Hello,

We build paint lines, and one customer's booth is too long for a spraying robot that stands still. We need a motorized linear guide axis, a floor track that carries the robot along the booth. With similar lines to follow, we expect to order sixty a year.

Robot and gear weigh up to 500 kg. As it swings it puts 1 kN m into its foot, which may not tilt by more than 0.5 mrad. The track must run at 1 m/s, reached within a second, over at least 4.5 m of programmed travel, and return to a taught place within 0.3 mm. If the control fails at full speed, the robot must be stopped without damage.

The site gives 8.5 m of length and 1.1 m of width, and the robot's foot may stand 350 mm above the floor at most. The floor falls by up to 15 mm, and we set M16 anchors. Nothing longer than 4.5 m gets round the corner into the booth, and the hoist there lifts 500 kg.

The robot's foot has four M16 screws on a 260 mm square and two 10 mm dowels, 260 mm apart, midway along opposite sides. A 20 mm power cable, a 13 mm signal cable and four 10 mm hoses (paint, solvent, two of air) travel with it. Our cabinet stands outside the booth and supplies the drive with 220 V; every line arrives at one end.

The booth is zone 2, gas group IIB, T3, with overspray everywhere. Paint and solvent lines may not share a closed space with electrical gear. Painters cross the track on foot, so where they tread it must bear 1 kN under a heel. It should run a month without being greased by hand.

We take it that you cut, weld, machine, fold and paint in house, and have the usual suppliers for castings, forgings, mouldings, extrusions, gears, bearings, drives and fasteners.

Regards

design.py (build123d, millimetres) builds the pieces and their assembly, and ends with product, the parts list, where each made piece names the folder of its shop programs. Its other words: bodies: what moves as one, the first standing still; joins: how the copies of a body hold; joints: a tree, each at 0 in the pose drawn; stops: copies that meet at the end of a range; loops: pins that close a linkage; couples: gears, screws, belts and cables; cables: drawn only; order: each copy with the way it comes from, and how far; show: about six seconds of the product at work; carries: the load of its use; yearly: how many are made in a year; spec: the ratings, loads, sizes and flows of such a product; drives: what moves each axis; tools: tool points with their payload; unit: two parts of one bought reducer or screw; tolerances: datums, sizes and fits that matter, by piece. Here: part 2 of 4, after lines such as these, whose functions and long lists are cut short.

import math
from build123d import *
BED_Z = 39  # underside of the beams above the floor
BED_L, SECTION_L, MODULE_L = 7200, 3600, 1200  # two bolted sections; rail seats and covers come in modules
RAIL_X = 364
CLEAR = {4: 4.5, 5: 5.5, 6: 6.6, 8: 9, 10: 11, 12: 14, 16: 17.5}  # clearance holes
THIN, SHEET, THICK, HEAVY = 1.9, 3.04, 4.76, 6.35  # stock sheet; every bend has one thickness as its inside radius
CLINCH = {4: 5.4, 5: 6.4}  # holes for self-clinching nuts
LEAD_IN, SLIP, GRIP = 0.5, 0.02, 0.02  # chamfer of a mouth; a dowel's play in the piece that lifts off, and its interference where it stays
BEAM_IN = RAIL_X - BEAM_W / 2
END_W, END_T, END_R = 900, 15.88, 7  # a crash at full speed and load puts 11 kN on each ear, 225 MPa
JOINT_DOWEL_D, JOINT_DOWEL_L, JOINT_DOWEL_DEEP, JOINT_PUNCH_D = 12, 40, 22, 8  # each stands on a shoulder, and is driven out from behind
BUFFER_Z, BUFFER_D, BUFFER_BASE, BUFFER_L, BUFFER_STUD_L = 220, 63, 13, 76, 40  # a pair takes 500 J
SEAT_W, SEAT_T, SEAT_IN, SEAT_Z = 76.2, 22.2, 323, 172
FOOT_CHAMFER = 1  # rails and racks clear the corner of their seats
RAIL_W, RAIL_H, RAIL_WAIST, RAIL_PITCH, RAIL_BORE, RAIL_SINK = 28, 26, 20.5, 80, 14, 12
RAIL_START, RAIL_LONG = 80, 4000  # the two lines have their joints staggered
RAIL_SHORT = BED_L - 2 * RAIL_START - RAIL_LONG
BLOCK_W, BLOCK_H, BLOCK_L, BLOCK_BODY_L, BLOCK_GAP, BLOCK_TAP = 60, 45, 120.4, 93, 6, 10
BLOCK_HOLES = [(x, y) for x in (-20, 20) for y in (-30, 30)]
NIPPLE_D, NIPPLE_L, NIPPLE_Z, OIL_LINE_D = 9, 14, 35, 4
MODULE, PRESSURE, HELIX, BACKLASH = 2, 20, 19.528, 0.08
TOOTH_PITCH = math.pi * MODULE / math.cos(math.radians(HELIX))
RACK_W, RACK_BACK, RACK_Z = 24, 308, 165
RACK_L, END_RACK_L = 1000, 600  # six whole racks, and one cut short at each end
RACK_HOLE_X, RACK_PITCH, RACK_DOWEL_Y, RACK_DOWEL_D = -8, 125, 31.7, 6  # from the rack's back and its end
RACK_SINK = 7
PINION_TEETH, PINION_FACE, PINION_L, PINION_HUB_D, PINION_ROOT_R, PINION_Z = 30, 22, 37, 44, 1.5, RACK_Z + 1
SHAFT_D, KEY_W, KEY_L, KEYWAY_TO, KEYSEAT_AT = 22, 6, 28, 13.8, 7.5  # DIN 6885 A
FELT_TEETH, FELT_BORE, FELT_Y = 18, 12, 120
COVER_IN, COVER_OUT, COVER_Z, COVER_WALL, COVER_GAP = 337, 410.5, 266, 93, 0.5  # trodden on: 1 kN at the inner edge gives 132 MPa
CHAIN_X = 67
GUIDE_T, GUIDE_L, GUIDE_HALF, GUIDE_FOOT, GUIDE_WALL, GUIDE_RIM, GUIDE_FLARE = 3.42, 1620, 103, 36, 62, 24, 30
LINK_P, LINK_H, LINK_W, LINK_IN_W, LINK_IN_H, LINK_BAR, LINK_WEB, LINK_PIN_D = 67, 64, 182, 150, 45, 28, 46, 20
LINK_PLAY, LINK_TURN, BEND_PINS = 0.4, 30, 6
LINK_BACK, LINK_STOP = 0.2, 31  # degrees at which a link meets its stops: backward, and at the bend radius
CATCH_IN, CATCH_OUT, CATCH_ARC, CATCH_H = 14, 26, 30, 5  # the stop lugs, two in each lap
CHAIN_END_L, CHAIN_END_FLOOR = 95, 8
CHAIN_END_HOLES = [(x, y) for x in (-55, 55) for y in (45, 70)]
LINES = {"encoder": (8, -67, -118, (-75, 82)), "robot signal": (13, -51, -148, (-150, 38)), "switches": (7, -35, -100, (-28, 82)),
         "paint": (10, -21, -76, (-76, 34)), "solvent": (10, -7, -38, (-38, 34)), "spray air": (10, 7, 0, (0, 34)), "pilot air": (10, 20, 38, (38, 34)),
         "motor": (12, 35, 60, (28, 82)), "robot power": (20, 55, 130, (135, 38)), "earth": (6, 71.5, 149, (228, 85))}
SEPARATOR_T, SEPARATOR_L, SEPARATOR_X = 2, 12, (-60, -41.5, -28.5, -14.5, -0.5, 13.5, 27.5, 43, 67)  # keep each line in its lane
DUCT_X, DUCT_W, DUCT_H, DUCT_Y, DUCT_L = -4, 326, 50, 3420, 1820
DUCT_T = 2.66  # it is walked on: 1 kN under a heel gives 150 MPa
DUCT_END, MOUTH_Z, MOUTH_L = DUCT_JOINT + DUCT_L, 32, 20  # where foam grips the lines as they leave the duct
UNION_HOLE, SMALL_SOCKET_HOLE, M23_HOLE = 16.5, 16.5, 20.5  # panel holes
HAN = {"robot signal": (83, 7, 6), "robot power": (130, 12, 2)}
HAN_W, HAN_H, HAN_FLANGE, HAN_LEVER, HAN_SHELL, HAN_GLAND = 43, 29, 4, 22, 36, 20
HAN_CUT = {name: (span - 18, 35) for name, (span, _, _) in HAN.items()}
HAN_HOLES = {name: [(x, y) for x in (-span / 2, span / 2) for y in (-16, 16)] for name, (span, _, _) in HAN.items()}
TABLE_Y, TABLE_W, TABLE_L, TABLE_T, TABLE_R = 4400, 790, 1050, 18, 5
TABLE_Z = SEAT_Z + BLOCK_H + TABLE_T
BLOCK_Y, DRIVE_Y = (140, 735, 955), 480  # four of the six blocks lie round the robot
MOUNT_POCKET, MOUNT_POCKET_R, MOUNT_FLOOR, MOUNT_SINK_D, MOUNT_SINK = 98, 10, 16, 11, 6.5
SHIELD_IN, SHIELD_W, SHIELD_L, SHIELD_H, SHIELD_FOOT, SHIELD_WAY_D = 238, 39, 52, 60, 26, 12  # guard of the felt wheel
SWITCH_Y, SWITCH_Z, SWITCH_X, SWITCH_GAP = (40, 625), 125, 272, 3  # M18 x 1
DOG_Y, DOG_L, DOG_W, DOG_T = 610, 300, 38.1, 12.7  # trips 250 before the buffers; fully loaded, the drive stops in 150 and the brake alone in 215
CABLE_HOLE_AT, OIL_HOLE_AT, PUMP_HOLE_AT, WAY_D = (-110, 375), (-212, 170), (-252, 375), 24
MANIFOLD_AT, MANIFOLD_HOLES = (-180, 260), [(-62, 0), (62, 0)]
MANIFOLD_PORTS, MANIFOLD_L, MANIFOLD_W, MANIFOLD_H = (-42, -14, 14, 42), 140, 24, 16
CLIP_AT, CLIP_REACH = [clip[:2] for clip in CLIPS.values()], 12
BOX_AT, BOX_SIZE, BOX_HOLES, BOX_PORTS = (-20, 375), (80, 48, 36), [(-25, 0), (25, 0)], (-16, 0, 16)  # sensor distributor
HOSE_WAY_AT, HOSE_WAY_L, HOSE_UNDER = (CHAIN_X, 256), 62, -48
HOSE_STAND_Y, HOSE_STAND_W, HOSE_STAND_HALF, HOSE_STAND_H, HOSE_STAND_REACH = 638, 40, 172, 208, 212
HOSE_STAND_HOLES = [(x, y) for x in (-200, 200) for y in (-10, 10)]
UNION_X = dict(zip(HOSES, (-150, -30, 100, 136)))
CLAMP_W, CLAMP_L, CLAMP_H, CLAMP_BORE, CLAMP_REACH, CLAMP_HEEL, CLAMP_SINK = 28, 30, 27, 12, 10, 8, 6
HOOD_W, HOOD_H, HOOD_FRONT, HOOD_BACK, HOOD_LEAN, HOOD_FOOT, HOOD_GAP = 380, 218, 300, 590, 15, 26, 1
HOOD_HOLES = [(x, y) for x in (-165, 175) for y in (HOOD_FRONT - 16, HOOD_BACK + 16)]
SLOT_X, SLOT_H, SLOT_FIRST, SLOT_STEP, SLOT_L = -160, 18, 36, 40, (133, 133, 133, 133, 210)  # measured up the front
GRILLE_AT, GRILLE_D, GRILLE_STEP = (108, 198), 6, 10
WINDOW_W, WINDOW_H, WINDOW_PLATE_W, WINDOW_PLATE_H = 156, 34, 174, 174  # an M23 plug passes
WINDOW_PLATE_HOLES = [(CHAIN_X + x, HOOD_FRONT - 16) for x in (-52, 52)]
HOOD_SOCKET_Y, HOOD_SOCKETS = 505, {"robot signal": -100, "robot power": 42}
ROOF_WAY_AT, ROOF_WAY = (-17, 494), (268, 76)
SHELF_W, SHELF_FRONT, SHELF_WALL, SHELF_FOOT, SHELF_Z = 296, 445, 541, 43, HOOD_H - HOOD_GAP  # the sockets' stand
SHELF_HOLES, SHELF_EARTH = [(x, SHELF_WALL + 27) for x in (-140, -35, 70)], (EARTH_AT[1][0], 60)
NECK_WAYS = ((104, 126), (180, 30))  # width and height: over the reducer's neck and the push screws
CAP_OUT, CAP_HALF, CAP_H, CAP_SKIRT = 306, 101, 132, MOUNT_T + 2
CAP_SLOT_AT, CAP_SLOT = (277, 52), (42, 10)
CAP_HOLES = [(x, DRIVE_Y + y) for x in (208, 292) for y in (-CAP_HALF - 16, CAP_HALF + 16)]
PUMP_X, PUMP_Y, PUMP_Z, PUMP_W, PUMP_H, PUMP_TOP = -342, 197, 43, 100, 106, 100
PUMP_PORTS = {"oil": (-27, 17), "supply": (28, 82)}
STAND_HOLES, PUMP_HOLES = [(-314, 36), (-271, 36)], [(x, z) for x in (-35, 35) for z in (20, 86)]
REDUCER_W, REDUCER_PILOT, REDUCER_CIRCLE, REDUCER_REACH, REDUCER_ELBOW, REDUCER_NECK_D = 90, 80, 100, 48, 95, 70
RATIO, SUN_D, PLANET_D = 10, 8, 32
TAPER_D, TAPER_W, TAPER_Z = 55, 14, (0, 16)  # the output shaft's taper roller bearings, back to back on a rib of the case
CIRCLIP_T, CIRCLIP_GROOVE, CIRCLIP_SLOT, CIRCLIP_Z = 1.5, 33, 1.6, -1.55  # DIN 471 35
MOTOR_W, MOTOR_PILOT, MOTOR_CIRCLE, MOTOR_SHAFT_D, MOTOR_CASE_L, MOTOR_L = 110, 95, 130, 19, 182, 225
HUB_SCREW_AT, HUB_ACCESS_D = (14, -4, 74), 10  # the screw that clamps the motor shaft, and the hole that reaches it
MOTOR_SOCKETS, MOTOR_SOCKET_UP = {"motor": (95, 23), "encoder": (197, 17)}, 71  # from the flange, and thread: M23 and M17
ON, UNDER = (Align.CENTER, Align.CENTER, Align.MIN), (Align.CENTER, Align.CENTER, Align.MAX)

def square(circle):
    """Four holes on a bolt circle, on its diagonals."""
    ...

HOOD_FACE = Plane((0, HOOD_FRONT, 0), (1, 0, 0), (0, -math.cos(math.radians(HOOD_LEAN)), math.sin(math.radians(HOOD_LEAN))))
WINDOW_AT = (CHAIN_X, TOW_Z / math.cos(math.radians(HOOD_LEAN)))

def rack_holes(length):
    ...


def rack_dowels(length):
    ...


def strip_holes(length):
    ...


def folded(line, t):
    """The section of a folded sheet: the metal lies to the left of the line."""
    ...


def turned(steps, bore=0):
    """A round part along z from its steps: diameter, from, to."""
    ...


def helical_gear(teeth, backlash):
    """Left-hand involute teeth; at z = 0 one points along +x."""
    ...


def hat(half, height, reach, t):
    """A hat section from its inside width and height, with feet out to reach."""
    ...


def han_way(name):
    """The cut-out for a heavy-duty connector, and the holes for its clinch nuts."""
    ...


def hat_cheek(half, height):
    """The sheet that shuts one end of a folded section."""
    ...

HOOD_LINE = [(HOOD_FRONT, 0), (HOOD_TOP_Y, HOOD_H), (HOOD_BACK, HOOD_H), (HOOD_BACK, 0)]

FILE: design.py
def make_hood():
    with BuildPart() as hood:
        with BuildSketch(Plane.YZ):
            add(folded([(HOOD_FRONT - HOOD_FOOT, 0), *HOOD_LINE, (HOOD_BACK + HOOD_FOOT, 0)], THIN))
        extrude(amount=HOOD_W / 2, both=True)
        with BuildSketch(HOOD_FACE):
            for k, length in enumerate(SLOT_L):
                with Locations((SLOT_X + length / 2, SLOT_FIRST + k * SLOT_STEP)):
                    RectangleRounded(length, SLOT_H, THIN)
            with Locations(GRILLE_AT):
                with GridLocations(GRILLE_STEP, GRILLE_STEP, 8, 3):
                    Circle(GRILLE_D / 2)
        extrude(amount=THIN, mode=Mode.SUBTRACT)
        with BuildSketch(HOOD_FACE):  # open below, so that the hood lifts off the window plate
            with Locations((CHAIN_X, 0)):
                RectangleRounded(WINDOW_PLATE_W + 2 * HOOD_GAP, 2 * (WINDOW_PLATE_H + HOOD_GAP), THIN)
        extrude(amount=2 * HOOD_FOOT, both=True, mode=Mode.SUBTRACT)
        with BuildSketch(Plane.XY.offset(HOOD_H)):
            with Locations(ROOF_WAY_AT):
                RectangleRounded(*ROOF_WAY, END_R)
        extrude(amount=THIN, mode=Mode.SUBTRACT)
        with Locations(*HOOD_HOLES):
            Hole(CLEAR[5] / 2)
    return hood.part


def make_window_plate():  # stays on the table with the cables, flush with the hood's front
    top = HOOD_FACE.from_local_coords((0, WINDOW_PLATE_H))
    with BuildPart() as plate:
        with BuildSketch(Plane.YZ.offset(CHAIN_X)):
            add(folded([(HOOD_FRONT - HOOD_FOOT, 0), HOOD_LINE[0], (top.Y, top.Z)], THIN))
        extrude(amount=WINDOW_PLATE_W / 2, both=True)
        with BuildSketch(HOOD_FACE):
            with Locations(WINDOW_AT):
                SlotOverall(WINDOW_W, WINDOW_H)
        extrude(amount=THIN, mode=Mode.SUBTRACT)
        with Locations(*WINDOW_PLATE_HOLES):
            Hole(CLEAR[5] / 2)
    return plate.part


def make_socket_stand():  # its shelf shuts the opening in the hood's roof from below
    with BuildPart() as stand:
        with BuildSketch(Plane.YZ.offset(ROOF_WAY_AT[0])):
            add(folded([(SHELF_FRONT, SHELF_Z - SHEET), (SHELF_WALL, SHELF_Z - SHEET), (SHELF_WALL, 0), (SHELF_WALL + SHELF_FOOT, 0)], SHEET))
        extrude(amount=SHELF_W / 2, both=True)
        with BuildSketch(Plane.XY.offset(SHELF_Z)):
            for name, x in HOOD_SOCKETS.items():
                with Locations((x, HOOD_SOCKET_Y)):
                    add(han_way(name))
        extrude(amount=-SHEET, mode=Mode.SUBTRACT)
        with Locations(*SHELF_HOLES):
            Hole(CLEAR[5] / 2)
        with Locations(Plane.XZ.offset(-SHELF_WALL)):
            with Locations(SHELF_EARTH):
                Hole(CLEAR[8] / 2)
    return stand.part


def make_hose_stand():  # plated, not painted, so that it earths the unions
    with BuildPart() as stand:
        with BuildSketch(Plane.XZ):
            add(hat(HOSE_STAND_HALF, HOSE_STAND_H, HOSE_STAND_REACH, THICK))
        extrude(amount=HOSE_STAND_W / 2, both=True)
        with Locations(*[(x, 0) for x in UNION_X.values()]):
            Hole(UNION_HOLE / 2)
        with Locations(*HOSE_STAND_HOLES):
            Hole(CLEAR[5] / 2)
    return stand.part


def cheek_outline():
    with BuildSketch() as outline:
        Polygon(*HOOD_LINE[::-1], align=None)
        fillet(outline.vertices().group_by(Axis.Y)[-1], THIN)
    return outline.sketch


def make_left_cheek():
    with BuildPart() as cheek:
        with BuildSketch():
            add(cheek_outline())
        extrude(amount=THIN)
    return cheek.part


def make_right_cheek():
    with BuildPart() as cheek:
        with BuildSketch():
            add(cheek_outline())
            with Locations((DRIVE_Y, 0)):
                for width, height in NECK_WAYS:
                    RectangleRounded(width, 2 * height, END_R, mode=Mode.SUBTRACT)
        extrude(amount=THIN)
    return cheek.part


def make_reducer_cap():
    with BuildPart() as cap:
        with BuildSketch(Plane.YZ.offset(CAP_OUT)):
            with Locations((DRIVE_Y, 0)):
                add(hat(CAP_HALF, CAP_H, CAP_HALF + HOOD_FOOT, THIN))
        extrude(amount=HOOD_W / 2 + COVER_GAP - CAP_OUT)
        with BuildSketch(Plane.XZ.offset(CAP_HALF - DRIVE_Y)):
            with Locations(CAP_SLOT_AT):
                SlotOverall(*CAP_SLOT)
        extrude(amount=THIN, mode=Mode.SUBTRACT)
        with Locations(*CAP_HOLES):
            Hole(CLEAR[5] / 2)
    return cap.part


def make_cap_cheek():
    return hat_cheek(CAP_HALF, CAP_H - CAP_SKIRT)


# ---------------------------------------------------------------- bought units

def rail_section(play):
    w, waist, h = RAIL_W / 2 + play, RAIL_WAIST / 2 + play, RAIL_H
    with BuildSketch() as section:
        Polygon((0, -play), (w - FOOT_CHAMFER, -play), (w, FOOT_CHAMFER), (w, h * 0.45), (waist, h * 0.58), (waist, h * 0.68), (w, h * 0.8),
                (w, h * 0.95 + play), (w - h * 0.05, h + play), (0, h + play), align=None)
        mirror(about=Plane.YZ)
    return section.sketch


def profile_rail(length):
    with BuildPart() as rail:
        with BuildSketch(Plane.XZ):
            add(rail_section(0))
        extrude(amount=-length)
        with Locations((0, length / 2, RAIL_H)):
            with GridLocations(1, RAIL_PITCH, 1, length // RAIL_PITCH):
                CounterBoreHole(CLEAR[8] / 2, RAIL_BORE / 2, RAIL_SINK, RAIL_H)
    return rail.part


def make_long_rail():
    return profile_rail(RAIL_LONG)


def make_short_rail():
    return profile_rail(RAIL_SHORT)


def make_rail_plug():  # sold 14.3 over its ribs, drawn as driven in
    return turned([(RAIL_BORE + 0.06, -3, 0)])


def nipple():
    """A push-in port for 4 mm oil line, standing on z = 0."""
    return turned([(NIPPLE_D, 0, NIPPLE_L)], OIL_LINE_D)


def make_guide_block():
    with BuildPart() as block:
        with Locations((0, 0, BLOCK_GAP)):
            Box(BLOCK_W, BLOCK_BODY_L, BLOCK_H - BLOCK_GAP, align=ON)
            chamfer(block.edges().filter_by(Axis.Y).group_by(Axis.Z)[-1], 2 * LEAD_IN)
            Box(BLOCK_W - 2, BLOCK_L - 5, BLOCK_H - BLOCK_GAP - 2, align=ON)  # ball returns
            Box(BLOCK_W - 4, BLOCK_L, BLOCK_H - BLOCK_GAP - 3, align=ON)  # wipers
        with BuildSketch(Plane.XZ):
            add(rail_section(0.05))
        extrude(amount=BLOCK_L / 2, both=True, mode=Mode.SUBTRACT)
        with Locations(*[(x, y, BLOCK_H) for x, y in BLOCK_HOLES]):
            Hole(8 / 2, BLOCK_TAP)
        with Locations(Plane((0, BLOCK_L / 2, NIPPLE_Z), z_dir=(0, 1, 0))):
            add(nipple())
    return block.part


def helical_rack(length):
    slant, flank = math.tan(math.radians(HELIX)), math.tan(math.radians(PRESSURE)) / math.cos(math.radians(HELIX))
    mouth, floor = TOOTH_PITCH / 4 + 1.25 * MODULE * flank, TOOTH_PITCH / 4 - 1.25 * MODULE * flank
    with BuildPart() as rack:
        Box(RACK_W, length, RACK_W, align=(Align.MAX, Align.CENTER, Align.MIN))
        chamfer(rack.edges().filter_by(Axis.Y).group_by(Axis.Z)[0].sort_by(Axis.X)[-1], 2 * FOOT_CHAMFER)
        with Locations((0, 0, RACK_W)):
            with Locations(*rack_holes(length)):
                CounterBoreHole(CLEAR[6] / 2, MOUNT_SINK_D / 2, RACK_SINK, RACK_W)
            with Locations(*rack_dowels(length)):
                Hole(RACK_DOWEL_D / 2, RACK_W)
            with Locations(*strip_holes(length)):
                Hole(4 / 2, 9)
        with BuildSketch():
            with Locations((MODULE - RACK_W, slant * (PINION_Z - RACK_Z))):
                with GridLocations(1, TOOTH_PITCH, 1, round(length / TOOTH_PITCH) + 3):
                    Polygon((-1.25 * MODULE, -mouth), (1.25 * MODULE, -floor), (1.25 * MODULE, floor), (-1.25 * MODULE, mouth), align=None)
        extrude(amount=(RACK_W + 1) * math.hypot(1, slant), dir=(0, -slant, 1), mode=Mode.SUBTRACT)
    return rack.part


def make_rack():
    return helical_rack(RACK_L)


def make_end_rack():
    return helical_rack(END_RACK_L)


def make_buffer_stud():
    return turned([(12, -BUFFER_STUD_L, 0), (36, 0, 10), (BUFFER_D, 10, BUFFER_BASE)])


def make_buffer():
    with BuildPart() as buffer:
        add(turned([(BUFFER_D, BUFFER_BASE, BUFFER_L)]))
        fillet(buffer.edges().sort_by(Axis.Z)[-1], 5)
    return buffer.part


def stop_sectors(play, before, after):
    """A lap's two stop lugs or, widened by these angles, their pockets."""
    with BuildSketch() as sectors:
        with BuildLine():
            start, arc = 90 - CATCH_ARC / 2 - before, CATCH_ARC + before + after
            inner, outer = (CenterArc((0, 0), radius, start, arc) for radius in (CATCH_IN - play, CATCH_OUT + play))
            Line(inner @ 0, outer @ 0)
            Line(inner @ 1, outer @ 1)
        make_face()
        add(sectors.sketch, rotation=180)
    return sectors.sketch


def link_side(start, end, stub=None, eye=None, lugs=True):
    """The two cheeks of a chain link: an inner disc with a stub and lugs at one pin, an outer disc with an eye and pockets at the other."""
    lap, inside, outside = (LINK_W - LINK_IN_W) / 4, Plane.YZ.offset(LINK_IN_W / 2), Plane.YZ.offset(LINK_W / 2)
    with BuildPart() as side:
        with Locations((LINK_IN_W / 2, start)):
            Box(2 * lap, end - start, LINK_H, align=(Align.MIN, Align.MIN, Align.CENTER))
        for y, kept, relieved, way in ((stub, inside, outside, 1), (eye, outside, inside, -1)):
            if y is None:
                continue
            with BuildSketch(relieved):
                with Locations((y, 0)):
                    Circle(LINK_H / 2 - LINK_PLAY)
            extrude(amount=-way * (lap + LINK_PLAY / 2), mode=Mode.SUBTRACT)
            with BuildSketch(kept):
                with Locations((y, 0)):
                    Circle(LINK_H / 2 - 2 * LINK_PLAY)
            extrude(amount=way * (lap - LINK_PLAY / 2))
            with BuildSketch(kept):
                with Locations((y, 0)):
                    Circle((LINK_PIN_D - way * LINK_PLAY / 4) / 2)
            extrude(amount=way * (2 * lap - 1), mode=Mode.ADD if way > 0 else Mode.SUBTRACT)
            if lugs:
                with BuildSketch(inside.offset(lap - LINK_PLAY / 2)):
                    with Locations((y, 0)):
                        add(stop_sectors(0, 0, 0) if way > 0 else stop_sectors(LINK_PLAY, LINK_STOP, LINK_BACK))
                extrude(amount=CATCH_H + (way < 0) * LINK_PLAY, mode=Mode.ADD if way > 0 else Mode.SUBTRACT)
        mirror(about=Plane.YZ)
    return side.part


def make_chain_link():  # the crossbars' snaps are left out
    with BuildPart() as link:
        add(link_side((LINK_P - LINK_WEB) / 2, (LINK_P + LINK_WEB) / 2, stub=0, eye=LINK_P))
        with Locations(*[(0, LINK_P / 2, z * (LINK_H + LINK_IN_H) / 4) for z in (-1, 1)]):
            Box(LINK_IN_W, LINK_BAR, (LINK_H - LINK_IN_H) / 2)
        with Locations(*[(x, LINK_P / 2) for x in SEPARATOR_X]):
            Box(SEPARATOR_T, SEPARATOR_L, LINK_IN_H)
    return link.part


def chain_end(drop, **pin):
    with BuildPart() as bracket:
        add(link_side((LINK_P - LINK_WEB) / 2, CHAIN_END_L, **pin))
        with Locations((0, CHAIN_END_L, -LINK_H / 2 - drop)):
            Box(LINK_W, CHAIN_END_L - LINK_P / 2, CHAIN_END_FLOOR + drop, align=(Align.CENTER, Align.MAX, Align.MIN))
            Box(LINK_IN_W, 10, LINK_H + drop, align=(Align.CENTER, Align.MAX, Align.MIN))  # the clamp that grips each line
        with Locations(*CHAIN_END_HOLES):
            Hole(CLEAR[5] / 2)
        with BuildSketch(Plane.XZ):
            for d, lane, *_ in LINES.values():
                with Locations((lane, 0)):
                    Circle(d / 2 + 0.1)
        extrude(amount=-CHAIN_END_L, mode=Mode.SUBTRACT)
    return bracket.part


def make_chain_anchor():  # a locking bracket: its two tongues hold the first link level
    with BuildPart() as anchor:
        add(chain_end(GUIDE_T, eye=0))
        with Locations(*[(0, 0, side * (LINK_H + GUIDE_T) / 2) for side in (-1, 1)]):
            Box(LINK_W, CHAIN_END_L - LINK_PIN_D, GUIDE_T)
    return anchor.part


def make_chain_tow_end():
    return chain_end(0, stub=0, lugs=False)


INPUT = Plane((0, 0, REDUCER_ELBOW), (0, 1, 0), (-1, 0, 0))  # from where the bevel gears' axes meet, toward the motor
HUB_SCREW = Location(HUB_SCREW_AT, (90, 0, 0))


def make_reducer_case():  # its bore at the planets is the ring gear
    with BuildPart() as case:
        add(turned([(REDUCER_PILOT - 0.03, -10, 0), (REDUCER_W - 2, 0, 56)]))
        chamfer(case.edges().sort_by(Axis.Z)[0], LEAD_IN)
        for low, high in ((0, 16), (56, 140)):
            with BuildSketch(Plane.XY.offset(low)):
                RectangleRounded(REDUCER_W, REDUCER_W, 9)
            extrude(amount=high - low)
        with BuildSketch(INPUT):
            Circle(REDUCER_NECK_D / 2)
        extrude(amount=REDUCER_ELBOW)
        with BuildSketch(INPUT.offset(REDUCER_ELBOW)):
            RectangleRounded(MOTOR_W, MOTOR_W, 6)
        extrude(amount=-15)
        lower, upper = TAPER_Z
        add(turned([(TAPER_D, -10, lower + TAPER_W), (50, lower + TAPER_W, upper), (TAPER_D, upper, upper + TAPER_W),
                    (SUN_D + 2 * PLANET_D, upper + TAPER_W, 54), (20, 54, 57), (35, 57, 68), (64, 68, 128)]), mode=Mode.SUBTRACT)
        with Locations(INPUT):
            add(turned([(35, 20, 45), (20, 45, 50), (44, 50, 91), (MOTOR_PILOT, 91, REDUCER_ELBOW)]), mode=Mode.SUBTRACT)
            with Locations(*[(x, y, REDUCER_ELBOW) for x, y in square(MOTOR_CIRCLE)]):
                Hole(8 / 2, 15)
            with Locations(HUB_SCREW):
                Cylinder(HUB_ACCESS_D / 2, MOTOR_W / 2, align=ON, mode=Mode.SUBTRACT)
        with Locations(*square(REDUCER_CIRCLE)):
            Hole(6 / 2, 13)
    return case.part


PLANETS = [((SUN_D + PLANET_D) / 2 * math.cos(k * math.tau / 3), (SUN_D + PLANET_D) / 2 * math.sin(k * math.tau / 3)) for k in range(3)]
KEY_Z = 18 - REDUCER_REACH


def make_reducer_output():  # planet carrier and shaft in one
    shoulder = TAPER_Z[1] + TAPER_W + 0.05
    with BuildPart() as shaft:
        add(turned([(SHAFT_D - 0.01, -REDUCER_REACH, -12), (34.96, -12, shoulder), (44, shoulder, 32), (66, 32, 36.9)]))
        add(turned([(TAPER_D, CIRCLIP_Z, CIRCLIP_Z + CIRCLIP_SLOT)], CIRCLIP_GROOVE), mode=Mode.SUBTRACT)
        chamfer(shaft.edges().sort_by(Axis.Z)[0], 2 * LEAD_IN)
        with Locations(*PLANETS):
            add(turned([(10, 36, 52.1), (14, 52.1, 53.3)]))
        with BuildSketch(Plane.YZ.offset(KEYSEAT_AT)):
            with Locations((0, KEY_Z)):
                SlotOverall(KEY_L, KEY_W, rotation=90)
        extrude(amount=KEY_W, mode=Mode.SUBTRACT)
        with Locations((0, 0, -REDUCER_REACH)):
            Hole(8 / 2, 19)
    return shaft.part


def make_reducer_planet():
    return turned([(PLANET_D - 0.2, 37, 52)], 10.06)


def make_reducer_sun():  # with the driven bevel gear
    with BuildPart() as sun:
        add(turned([(SUN_D, 37.5, 54), (18, 54, 56.95), (14.96, 56.95, 68.05), (20, 68.05, 72)]))
        with Locations((0, 0, 72)):
            Cone(22.8, 14.8, 8, align=ON)
    return sun.part


def make_reducer_input():  # bevel pinion and slit clamping hub
    with BuildPart() as shaft:
        add(turned([(20, 23, 33.95), (14.96, 33.95, 45.05), (18, 45.05, 52), (40, 52, 90)]))
        with Locations((0, 0, 15)):
            Cone(14.8, 22.8, 8, align=ON)
        with Locations((0, 0, 90)):
            Hole(MOTOR_SHAFT_D / 2, 32)
            Box(40, 1.5, 30, align=UNDER, mode=Mode.SUBTRACT)
        with Locations(HUB_SCREW):
            Cylinder(9 / 2, 20, align=ON, mode=Mode.SUBTRACT)
            Hole(CLEAR[5] / 2, -HUB_SCREW_AT[1])
            Hole(5 / 2, 24)
    return shaft.part


def make_output_bearing():  # 32907
    return turned([(TAPER_D, 0, TAPER_W)], 35)


def make_output_circlip():  # picked by thickness to preload the bearings; drawn without its lugs
    with BuildPart() as ring:
        add(turned([(41, 0, CIRCLIP_T)], CIRCLIP_GROOVE))
        Box(5, TAPER_D, CIRCLIP_T, align=(Align.CENTER, Align.MAX, Align.MIN), mode=Mode.SUBTRACT)
    return ring.part


def make_bevel_bearing():  # 6202
    return turned([(35, 0, 11)], 15)


def make_output_seal():  # rotary shaft seal DIN 3760 A 35 x 55 x 8; the lip is drawn free
    with BuildPart() as seal:
        with BuildSketch(Plane.XZ):
            Polygon((19, 0), (TAPER_D / 2, 0), (TAPER_D / 2, 8), (25, 8), (25, 2), (19.6, 2), (19.6, 6.6), (18.4, 6.6), (17, 5), (19, 2), align=None)
            with Locations((19.9, 4.6)):
                Circle(0.5)  # garter spring
        revolve(axis=Axis.Z)
    return seal.part


def motor_shell(low, high, socket):
    """A length of the motor's eight-sided body with an angled socket on top."""
    back, d = MOTOR_SOCKETS[socket]
    with BuildPart() as shell:
        with BuildSketch(Plane.XY.offset(low)):
            RegularPolygon(MOTOR_W / 2 - 1.5, 8, major_radius=False, rotation=22.5)
        extrude(amount=high - low)
        with Locations((0, MOTOR_SOCKET_UP - 3, -back)):
            Box(26, 32, 26)
        with Locations(Plane((0, MOTOR_SOCKET_UP, -back), z_dir=(-1, 0, 0))):
            Cylinder(d / 2, 25, align=ON)
    return shell.part


def make_motor_case():
    with BuildPart() as case:
        add(motor_shell(-MOTOR_CASE_L, 0, "motor"))
        with BuildSketch():
            RectangleRounded(MOTOR_W, MOTOR_W, 6)
            with Locations(*square(MOTOR_CIRCLE)):
                Circle(CLEAR[8] / 2, mode=Mode.SUBTRACT)
        extrude(amount=-12)
        Cylinder(MOTOR_PILOT / 2 - 0.015, 3, align=ON)
        add(turned([(21, -4, 3), (47, -18, -4), (98, -131, -18), (26, -135, -131), (35, -146, -135), (92, -MOTOR_CASE_L, -146)]), mode=Mode.SUBTRACT)
    return case.part


def make_encoder_cap():
    with BuildPart() as cap:
        add(motor_shell(-MOTOR_L, -MOTOR_CASE_L, "encoder"))
        add(turned([(48, 4 - MOTOR_L, -MOTOR_CASE_L)]), mode=Mode.SUBTRACT)
    return cap.part


def make_motor_stator():  # twelve slots
    with BuildPart() as stator:
        add(turned([(98, -116, -34), (90, -128, -22)], 57))
        with Locations((0, 0, -75)):
            with PolarLocations(31, 12):
                Box(20, 4, 82, mode=Mode.SUBTRACT)
    return stator.part


def make_motor_rotor():  # 6.3 kg cm2; with the reducer's input, a tenth of what carriage and rated load reflect
    return turned([(MOTOR_SHAFT_D, -2, 35), (19.96, -18.05, -2), (24, -134.95, -18.05), (56, -116, -34), (14.96, -181, -134.95), (9, -204, -181)])


def make_motor_front_bearing():  # 6204
    return turned([(47, -18, -4)], 20)


def make_motor_rear_bearing():  # 6202
    return turned([(35, -146, -135)], 15)


def make_motor_brake():  # coil, friction disc and end plate
    return turned([(92, -172, -146), (78, -177, -172), (92, -MOTOR_CASE_L, -177)], 15.2)


def make_motor_encoder():
    return turned([(48, -205, -MOTOR_CASE_L)], 9.2)


def make_encoder_board():
    with BuildPart() as board:
        add(turned([(48, -206.6, -205)]))
        with Locations((0, 0, -206.6)):
            Box(10, 10, 1.5, align=UNDER)
    return board.part


PLUG_L = 52


def cable_plug(socket):
    d = MOTOR_SOCKETS[socket][1]
    with BuildPart() as plug:
        add(turned([(d + 4, 0, 18), (d, 18, 42), (d - 4, 42, PLUG_L)]))
        Hole(d / 2, 12)
    return plug.part


def make_motor_plug():  # M23, keyed
    return cable_plug("motor")


def make_encoder_plug():  # M17, keyed
    return cable_plug("encoder")


def make_diamond_pin():  # relieved across the bed, so that the two dowels' spacing can't bind
    with BuildPart() as pin:
        add(dowel(JOINT_DOWEL_D, JOINT_DOWEL_L))
        with Locations((0, 0, JOINT_DOWEL_DEEP)):
            with Locations(*[Rot(0, 0, turn + lean) * Pos(JOINT_DOWEL_D / 3, 0) for turn in (0, 180) for lean in (-30, 30)]):
                Box(JOINT_DOWEL_D, 2 * JOINT_DOWEL_D, JOINT_DOWEL_L, align=(Align.MIN, Align.CENTER, Align.MIN), mode=Mode.SUBTRACT)
    return pin.part


def make_key():
    with BuildPart() as key:
        with BuildSketch(Plane.YZ):
            SlotOverall(KEY_L, KEY_W, rotation=90)
        extrude(amount=KEY_W)
    return key.part


def make_felt_wheel():
    with BuildPart() as wheel:
        add(helical_gear(FELT_TEETH, BACKLASH))
        Hole(FELT_BORE / 2)
    return wheel.part


def make_oil_fitting():
    with BuildPart() as fitting:
        add(nipple())
        add(turned([(5, -4, 0)], 2))
    return fitting.part


SWITCH_L, SWITCH_NUT_T = 55, 4


def make_limit_switch():
    return turned([(16.5, -1, 0), (18, -47, -1), (12, -SWITCH_L, -47)])


TANK = ((58, 88, 72), (0, -PUMP_W / 2, 16))  # the reservoir's size and place in the lubricator


def make_lubricator_body():
    with BuildPart() as body:
        Box(PUMP_W, PUMP_W, PUMP_H, align=ON)
        fillet(body.edges().filter_by(Axis.Y), 8)
        with Locations(TANK[1]):
            Box(*TANK[0], align=(Align.CENTER, Align.MIN, Align.MIN), mode=Mode.SUBTRACT)
        with Locations(Plane.XZ.offset(-PUMP_W / 2)):
            with Locations(*PUMP_HOLES):
                Hole(6 / 2, 12)
        with Locations(Plane.YZ.offset(PUMP_W / 2)):
            with Locations(*PUMP_PORTS.values()):
                add(nipple())
    return body.part


def make_lubricator_tank():
    with BuildPart() as tank:
        with Locations(TANK[1]):
            Box(*TANK[0], align=(Align.CENTER, Align.MIN, Align.MIN))
    return tank.part


def make_lubricator_cover():
    with BuildPart() as cover:
        with Locations((0, 0, PUMP_H)):
            Box(PUMP_W - 10, PUMP_W - 10, PUMP_TOP, align=ON)
        fillet(cover.edges().filter_by(Axis.Z), 16)
        fillet(cover.edges().group_by(Axis.Z)[-1], 10)
    return cover.part


def make_oil_manifold():  # one inlet, seven metered outlets
    with BuildPart() as manifold:
        Box(MANIFOLD_L, MANIFOLD_W, MANIFOLD_H, align=UNDER)
        with Locations(*MANIFOLD_HOLES):
            Hole(CLEAR[5] / 2)
        with Locations(*[Plane((x, side * MANIFOLD_W / 2, -MANIFOLD_H / 2), z_dir=(0, side, 0)) for x in MANIFOLD_PORTS for side in (-1, 1)]):
            add(nipple())
    return manifold.part


def make_sensor_box():
    length, _, height = BOX_SIZE
    with BuildPart() as box:
        Box(*BOX_SIZE, align=ON)
        fillet(box.edges().filter_by(Axis.Z), 4)
        with Locations(*[(x, y, height) for x, y in BOX_HOLES]):
            CounterBoreHole(CLEAR[5] / 2, 5, height - MANIFOLD_H)
        with Locations(Plane((length / 2, 0, height / 2), z_dir=(1, 0, 0)), *[Plane((-length / 2, y, height / 2), z_dir=(-1, 0, 0)) for y in BOX_PORTS]):
            Cylinder(14 / 2, NIPPLE_L, align=ON)  # M12 plugs
    return box.part


CLIP_T = 2


def make_line_clip():
    with BuildPart() as clip:
        with Locations((3, 0)):
            Box(18, 12, CLIP_T, align=UNDER)
        with Locations((CLIP_REACH, 0)):
            Box(10, 12, 9, align=UNDER)
            Box(7, 12, 7, align=UNDER, mode=Mode.SUBTRACT)
        Hole(CLEAR[5] / 2)
    return clip.part


def make_hose_clamp():  # its two halves are drawn as one
    with BuildPart() as clamp:
        with Locations((-CLAMP_HEEL, 0)):
            Box(CLAMP_W, CLAMP_L, CLAMP_H, align=(Align.MIN, Align.CENTER, Align.MAX))
        with Locations(Plane.XZ):
            with Locations((CLAMP_REACH, -CLAMP_H / 2)):
                Hole(CLAMP_BORE / 2)
        with Locations(Location((0, 0, -CLAMP_H), (180, 0, 0))):
            CounterBoreHole(CLEAR[6] / 2, MOUNT_SINK_D / 2, CLAMP_SINK)
    return clamp.part


def grommet(hole, wall, bore):
    return turned([(hole + 4, -2, 0), (hole, 0, wall), (hole + 4, wall, wall + 2)], bore)


def make_grommet():
    return grommet(SHIELD_WAY_D, THIN, 7)


def make_table_grommet():
    return grommet(WAY_D, TABLE_T, 20)


def oblong_grommet(length, width, wall):
    with BuildPart() as grommet:
        for low, high, grow in ((-2, 0, 4), (0, wall, 0), (wall, wall + 2, 4)):
            with BuildSketch(Plane.XY.offset(low)):
                SlotOverall(length + grow, width + grow)
                SlotOverall(length - 4, width - 4, mode=Mode.SUBTRACT)
            extrude(amount=high - low)
    return grommet.part


def make_window_grommet():
    return oblong_grommet(WINDOW_W, WINDOW_H, THIN)


def make_hose_grommet():
    return oblong_grommet(HOSE_WAY_L, WAY_D, TABLE_T)


SOCKET_BACK = 18


def heavy_connector(name, inlet):
    """A housing with its locking lever on the side toward -y. An inlet has pins and a sealed back with a gland; an outlet has sleeves."""
    (span, columns, rows), (long, wide), floor = HAN[name], HAN_CUT[name], HAN_H - 14
    with BuildPart() as socket:
        with BuildSketch():
            RectangleRounded(span + 10, HAN_W, 4)
            with Locations(*HAN_HOLES[name]):
                Circle(CLEAR[4] / 2, mode=Mode.SUBTRACT)
        extrude(amount=HAN_FLANGE)
        with BuildSketch():
            RectangleRounded(span - 10, HAN_W, 5)
        extrude(amount=HAN_H)
        with BuildSketch(Plane.XY.offset(HAN_H)):
            RectangleRounded(long, wide, 2)
            with Locations((long / 2, wide / 4)):  # the key
                Rectangle(6, 4, mode=Mode.SUBTRACT)
            if not inlet:
                Rectangle(long - 8, wide - 8, mode=Mode.SUBTRACT)
        extrude(amount=floor - HAN_H, mode=Mode.SUBTRACT)
        with BuildSketch(Plane.XY.offset(floor)):
            with GridLocations((long - 12) / columns, (wide - 11) / rows, columns, rows):
                Circle(1.25 if rows == 2 else 0.8)
        extrude(amount=10 if inlet else HAN_H - floor, mode=Mode.ADD if inlet else Mode.SUBTRACT)
        with Locations((0, -HAN_W / 2, floor)):  # the lever's bail
            Box(span - 20, HAN_LEVER, 8, align=(Align.CENTER, Align.MAX, Align.MIN))
            Box(span - 26, HAN_LEVER - 6, 8, align=(Align.CENTER, Align.MAX, Align.MIN), mode=Mode.SUBTRACT)
        Box(long - 3, wide - 3, HAN_SHELL if inlet else SOCKET_BACK, align=UNDER)
        if inlet:
            add(turned([(LINES[name][0] + 10, -HAN_SHELL - HAN_GLAND, -HAN_SHELL)]))
    return socket.part


def make_robot_socket():
    return heavy_connector("robot power", False)


def make_data_socket():
    return heavy_connector("robot signal", False)


def make_robot_inlet():
    return heavy_connector("robot power", True)


def make_data_inlet():
    return heavy_connector("robot signal", True)


def make_hose_union():
    with BuildPart() as union:
        add(turned([(16, -SOCKET_BACK, 0), (17, 0, 28), (15, 28, 32)]))
        add(hexagon(19, 6))
        Hole(8 / 2)
    return union.part

def round_socket(thread, barrel, poles, pin):
    """A keyed panel connector with pins: the lead from the cabinet ends in sleeves."""
    with BuildPart() as socket:
        add(turned([(thread, -SOCKET_BACK, 0), (thread + 6, 0, 4), (barrel, 4, 20)]))
        with Locations((0, 0, 20)):
            Hole(barrel / 2 - 1.5, 12)
            with Locations((barrel / 2 - 1.5, 0)):
                Box(1.6, 1.6, 12, align=UNDER)  # the key
        with Locations((0, 0, 8)):
            with PolarLocations(barrel / 4 - 0.5, poles, 180 / poles):
                Cylinder(pin / 2, 8, align=ON)
    return socket.part


def make_servo_socket():
    return round_socket(20, 23, 6, 2)


def make_encoder_socket():
    return round_socket(16, 17, 9, 1)


def make_signal_socket():
    return round_socket(16, 12, 8, 0.8)


def make_duct_grommet():  # two strips of foam, drawn as one as they close round the lines
    with BuildPart() as foam:
        with BuildSketch(Plane.XZ):
            with Locations((DUCT_X, 0)):
                RectangleRounded(DUCT_W - 2 * DUCT_T, DUCT_H - DUCT_T, DUCT_T, align=(Align.CENTER, Align.MIN))
            for d, _, x, _ in LINES.values():
                with Locations((x, MOUTH_Z)):
                    Circle(d / 2, mode=Mode.SUBTRACT)
        extrude(amount=MOUTH_L)
    return foam.part


LUG_T, LUG_L, LUG_UP = 1.2, 28, 4.5


def make_earth_lug():
    with BuildPart() as lug:
        with BuildSketch():
            Circle(8)
            Rectangle(18, 7, align=(Align.MAX, Align.CENTER))
            Circle(4.2, mode=Mode.SUBTRACT)
        extrude(amount=LUG_T)
        with Locations(Plane((-LUG_L, 0, LUG_UP), z_dir=(1, 0, 0))):
            add(turned([(8, 0, 14)], 6))
    return lug.part


# ---------------------------------------------------------------- standard fasteners

def hexagon(across, height, bore=0):
    with BuildPart() as nut:
        with BuildSketch():
            RegularPolygon(across / 2, 6, major_radius=False)
        extrude(amount=height)
        with BuildSketch(Plane.XZ):
            Polygon((bore / 2, 0), (0.48 * across, 0), (0.6 * across, 0.07 * across), (0.6 * across, height - 0.07 * across), (0.48 * across, height), (bore / 2, height), align=None)
        revolve(axis=Axis.Z, mode=Mode.INTERSECT)
    return nut.part


def socketed(body, top, key, depth):
    with BuildPart() as screw:
        add(body)
        with BuildSketch(Plane.XY.offset(top)):
            RegularPolygon(key / 2, 6, major_radius=False)
        extrude(amount=-depth, mode=Mode.SUBTRACT)
    return screw.part


def cap_screw(d, length):  # ISO 4762
    head, key = {5: (8.5, 4), 6: (10, 5), 8: (13, 6), 10: (16, 8), 12: (18, 10), 16: (24, 14)}[d]
    return socketed(turned([(d, -length, 0), (head, 0, d)]), d, key, 0.55 * d)


def button_screw(d, length):  # ISO 7380
    head, height, key = {4: (7.6, 2.2, 2.5), 5: (9.5, 2.75, 3), 6: (10.5, 3.3, 4)}[d]
    with BuildPart() as screw:
        with BuildSketch(Plane.XZ):
            with BuildLine():
                Polyline((0.4 * d, height), (0, height), (0, -length), (d / 2, -length), (d / 2, 0), (head / 2, 0), (head / 2, 0.15 * height))
                RadiusArc((0.4 * d, height), (head / 2, 0.15 * height), 0.6 * head)
            make_face()
        revolve(axis=Axis.Z)
    return socketed(screw.part, height, key, 0.6 * height)


def countersunk_screw(d, length):  # ISO 10642
    with BuildPart() as screw:
        Cylinder(d / 2, length, align=UNDER)
        Cone(d / 2, 1.12 * d, 0.62 * d, align=UNDER)
    return socketed(screw.part, 0, 0.6 * d, 0.4 * d)


HEX = {5: (8, 4.7, 3.5), 8: (13, 6.8, 5.3), 12: (18, 10.8, 7.5), 20: (30, 18, 12.5)}  # across flats, nut, head
WASHER = {10: (10.5, 20, 2), 12: (13, 24, 2.5)}  # bore, outside, thickness
LOCK_WASHER = {5: (5.3, 10, 0.6), 8: (8.4, 15, 0.8)}


def hex_bolt(d, length):  # ISO 4017
    with BuildPart() as bolt:
        add(hexagon(HEX[d][0], HEX[d][2]))
        Cylinder(d / 2, length, align=UNDER)
    return bolt.part


def hex_nut(d):  # ISO 4032
    return hexagon(*HEX[d][:2], d)


def washer(d):  # ISO 7089
    bore, outside, thickness = WASHER[d]
    return turned([(outside, 0, thickness)], bore)


def lock_washer(d):  # DIN 6797 A
    bore, outside, thickness = LOCK_WASHER[d]
    with BuildPart() as ring:
        add(turned([(outside, 0, thickness)], bore))
        with PolarLocations(outside / 2, 8):
            Box(0.4 * d, 0.25 * d, thickness, align=ON, mode=Mode.SUBTRACT)
    return ring.part


def lock_nut(d):  # ISO 7040
    across, height, _ = HEX[d]
    with BuildPart() as nut:
        add(hex_nut(d))
        with Locations((0, 0, height)):
            Cone(0.47 * across, 0.4 * across, 0.3 * d, align=ON)
        Hole(d / 2)
    return nut.part


def clinch_nut(d):
    return turned([(CLINCH[d], -0.9, 0), ({4: 7.9, 5: 8.7}[d], 0, 2)], d)


def dowel(d, length):  # ISO 2338
    with BuildPart() as pin:
        Cylinder(d / 2, length, align=ON)
        chamfer(pin.edges().filter_by(GeomType.CIRCLE), LEAD_IN)
    return pin.part


# ---------------------------------------------------------------- where each copy lies

UP, DOWN, NEAR, FAR, RIGHT, LEFT = (0, 0, 0), (180, 0, 0), (90, 0, 0), (-90, 0, 0), (0, 90, 0), (0, -90, 0)  # the way its own z points
ACROSS, HALF_TURN = (90, 90, 0), (0, 0, 180)
SIDES = ((-1, HALF_TURN), (1, UP))
SECTIONS = (0, SECTION_L)
MODULES = [MODULE_L * (k + 0.5) for k in range(BED_L // MODULE_L)]
RACKS = {"Rack": (RACK_L, range(END_RACK_L + RACK_L // 2, BED_L - END_RACK_L, RACK_L)), "End rack": (END_RACK_L, (END_RACK_L // 2, BED_L - END_RACK_L // 2))}
POSTS = range(MODULE_L, BED_L, MODULE_L)
LEVEL_L, ADJUSTER_SCREW_L = 70, 45
SWITCH_TIP = BEAM_IN - DOG_T - SWITCH_GAP
BED_EARTH = (-RAIL_X, BED_L - RAIL_PITCH / 2, SEAT_Z)  # the bare seat's last hole, beyond the rail


def bed(x, y, z, turn=UP):
    return Location((x, y, BED_Z + z), turn)


def car(x, y, z, turn=UP):
    return bed(x, TABLE_Y + y, TABLE_Z + z, turn)


def each(places, holes, z=0, turn=UP):
    """A copy at each hole of each of these places."""
    return [place * Location((x, y, z), turn) for place in places for x, y in holes]
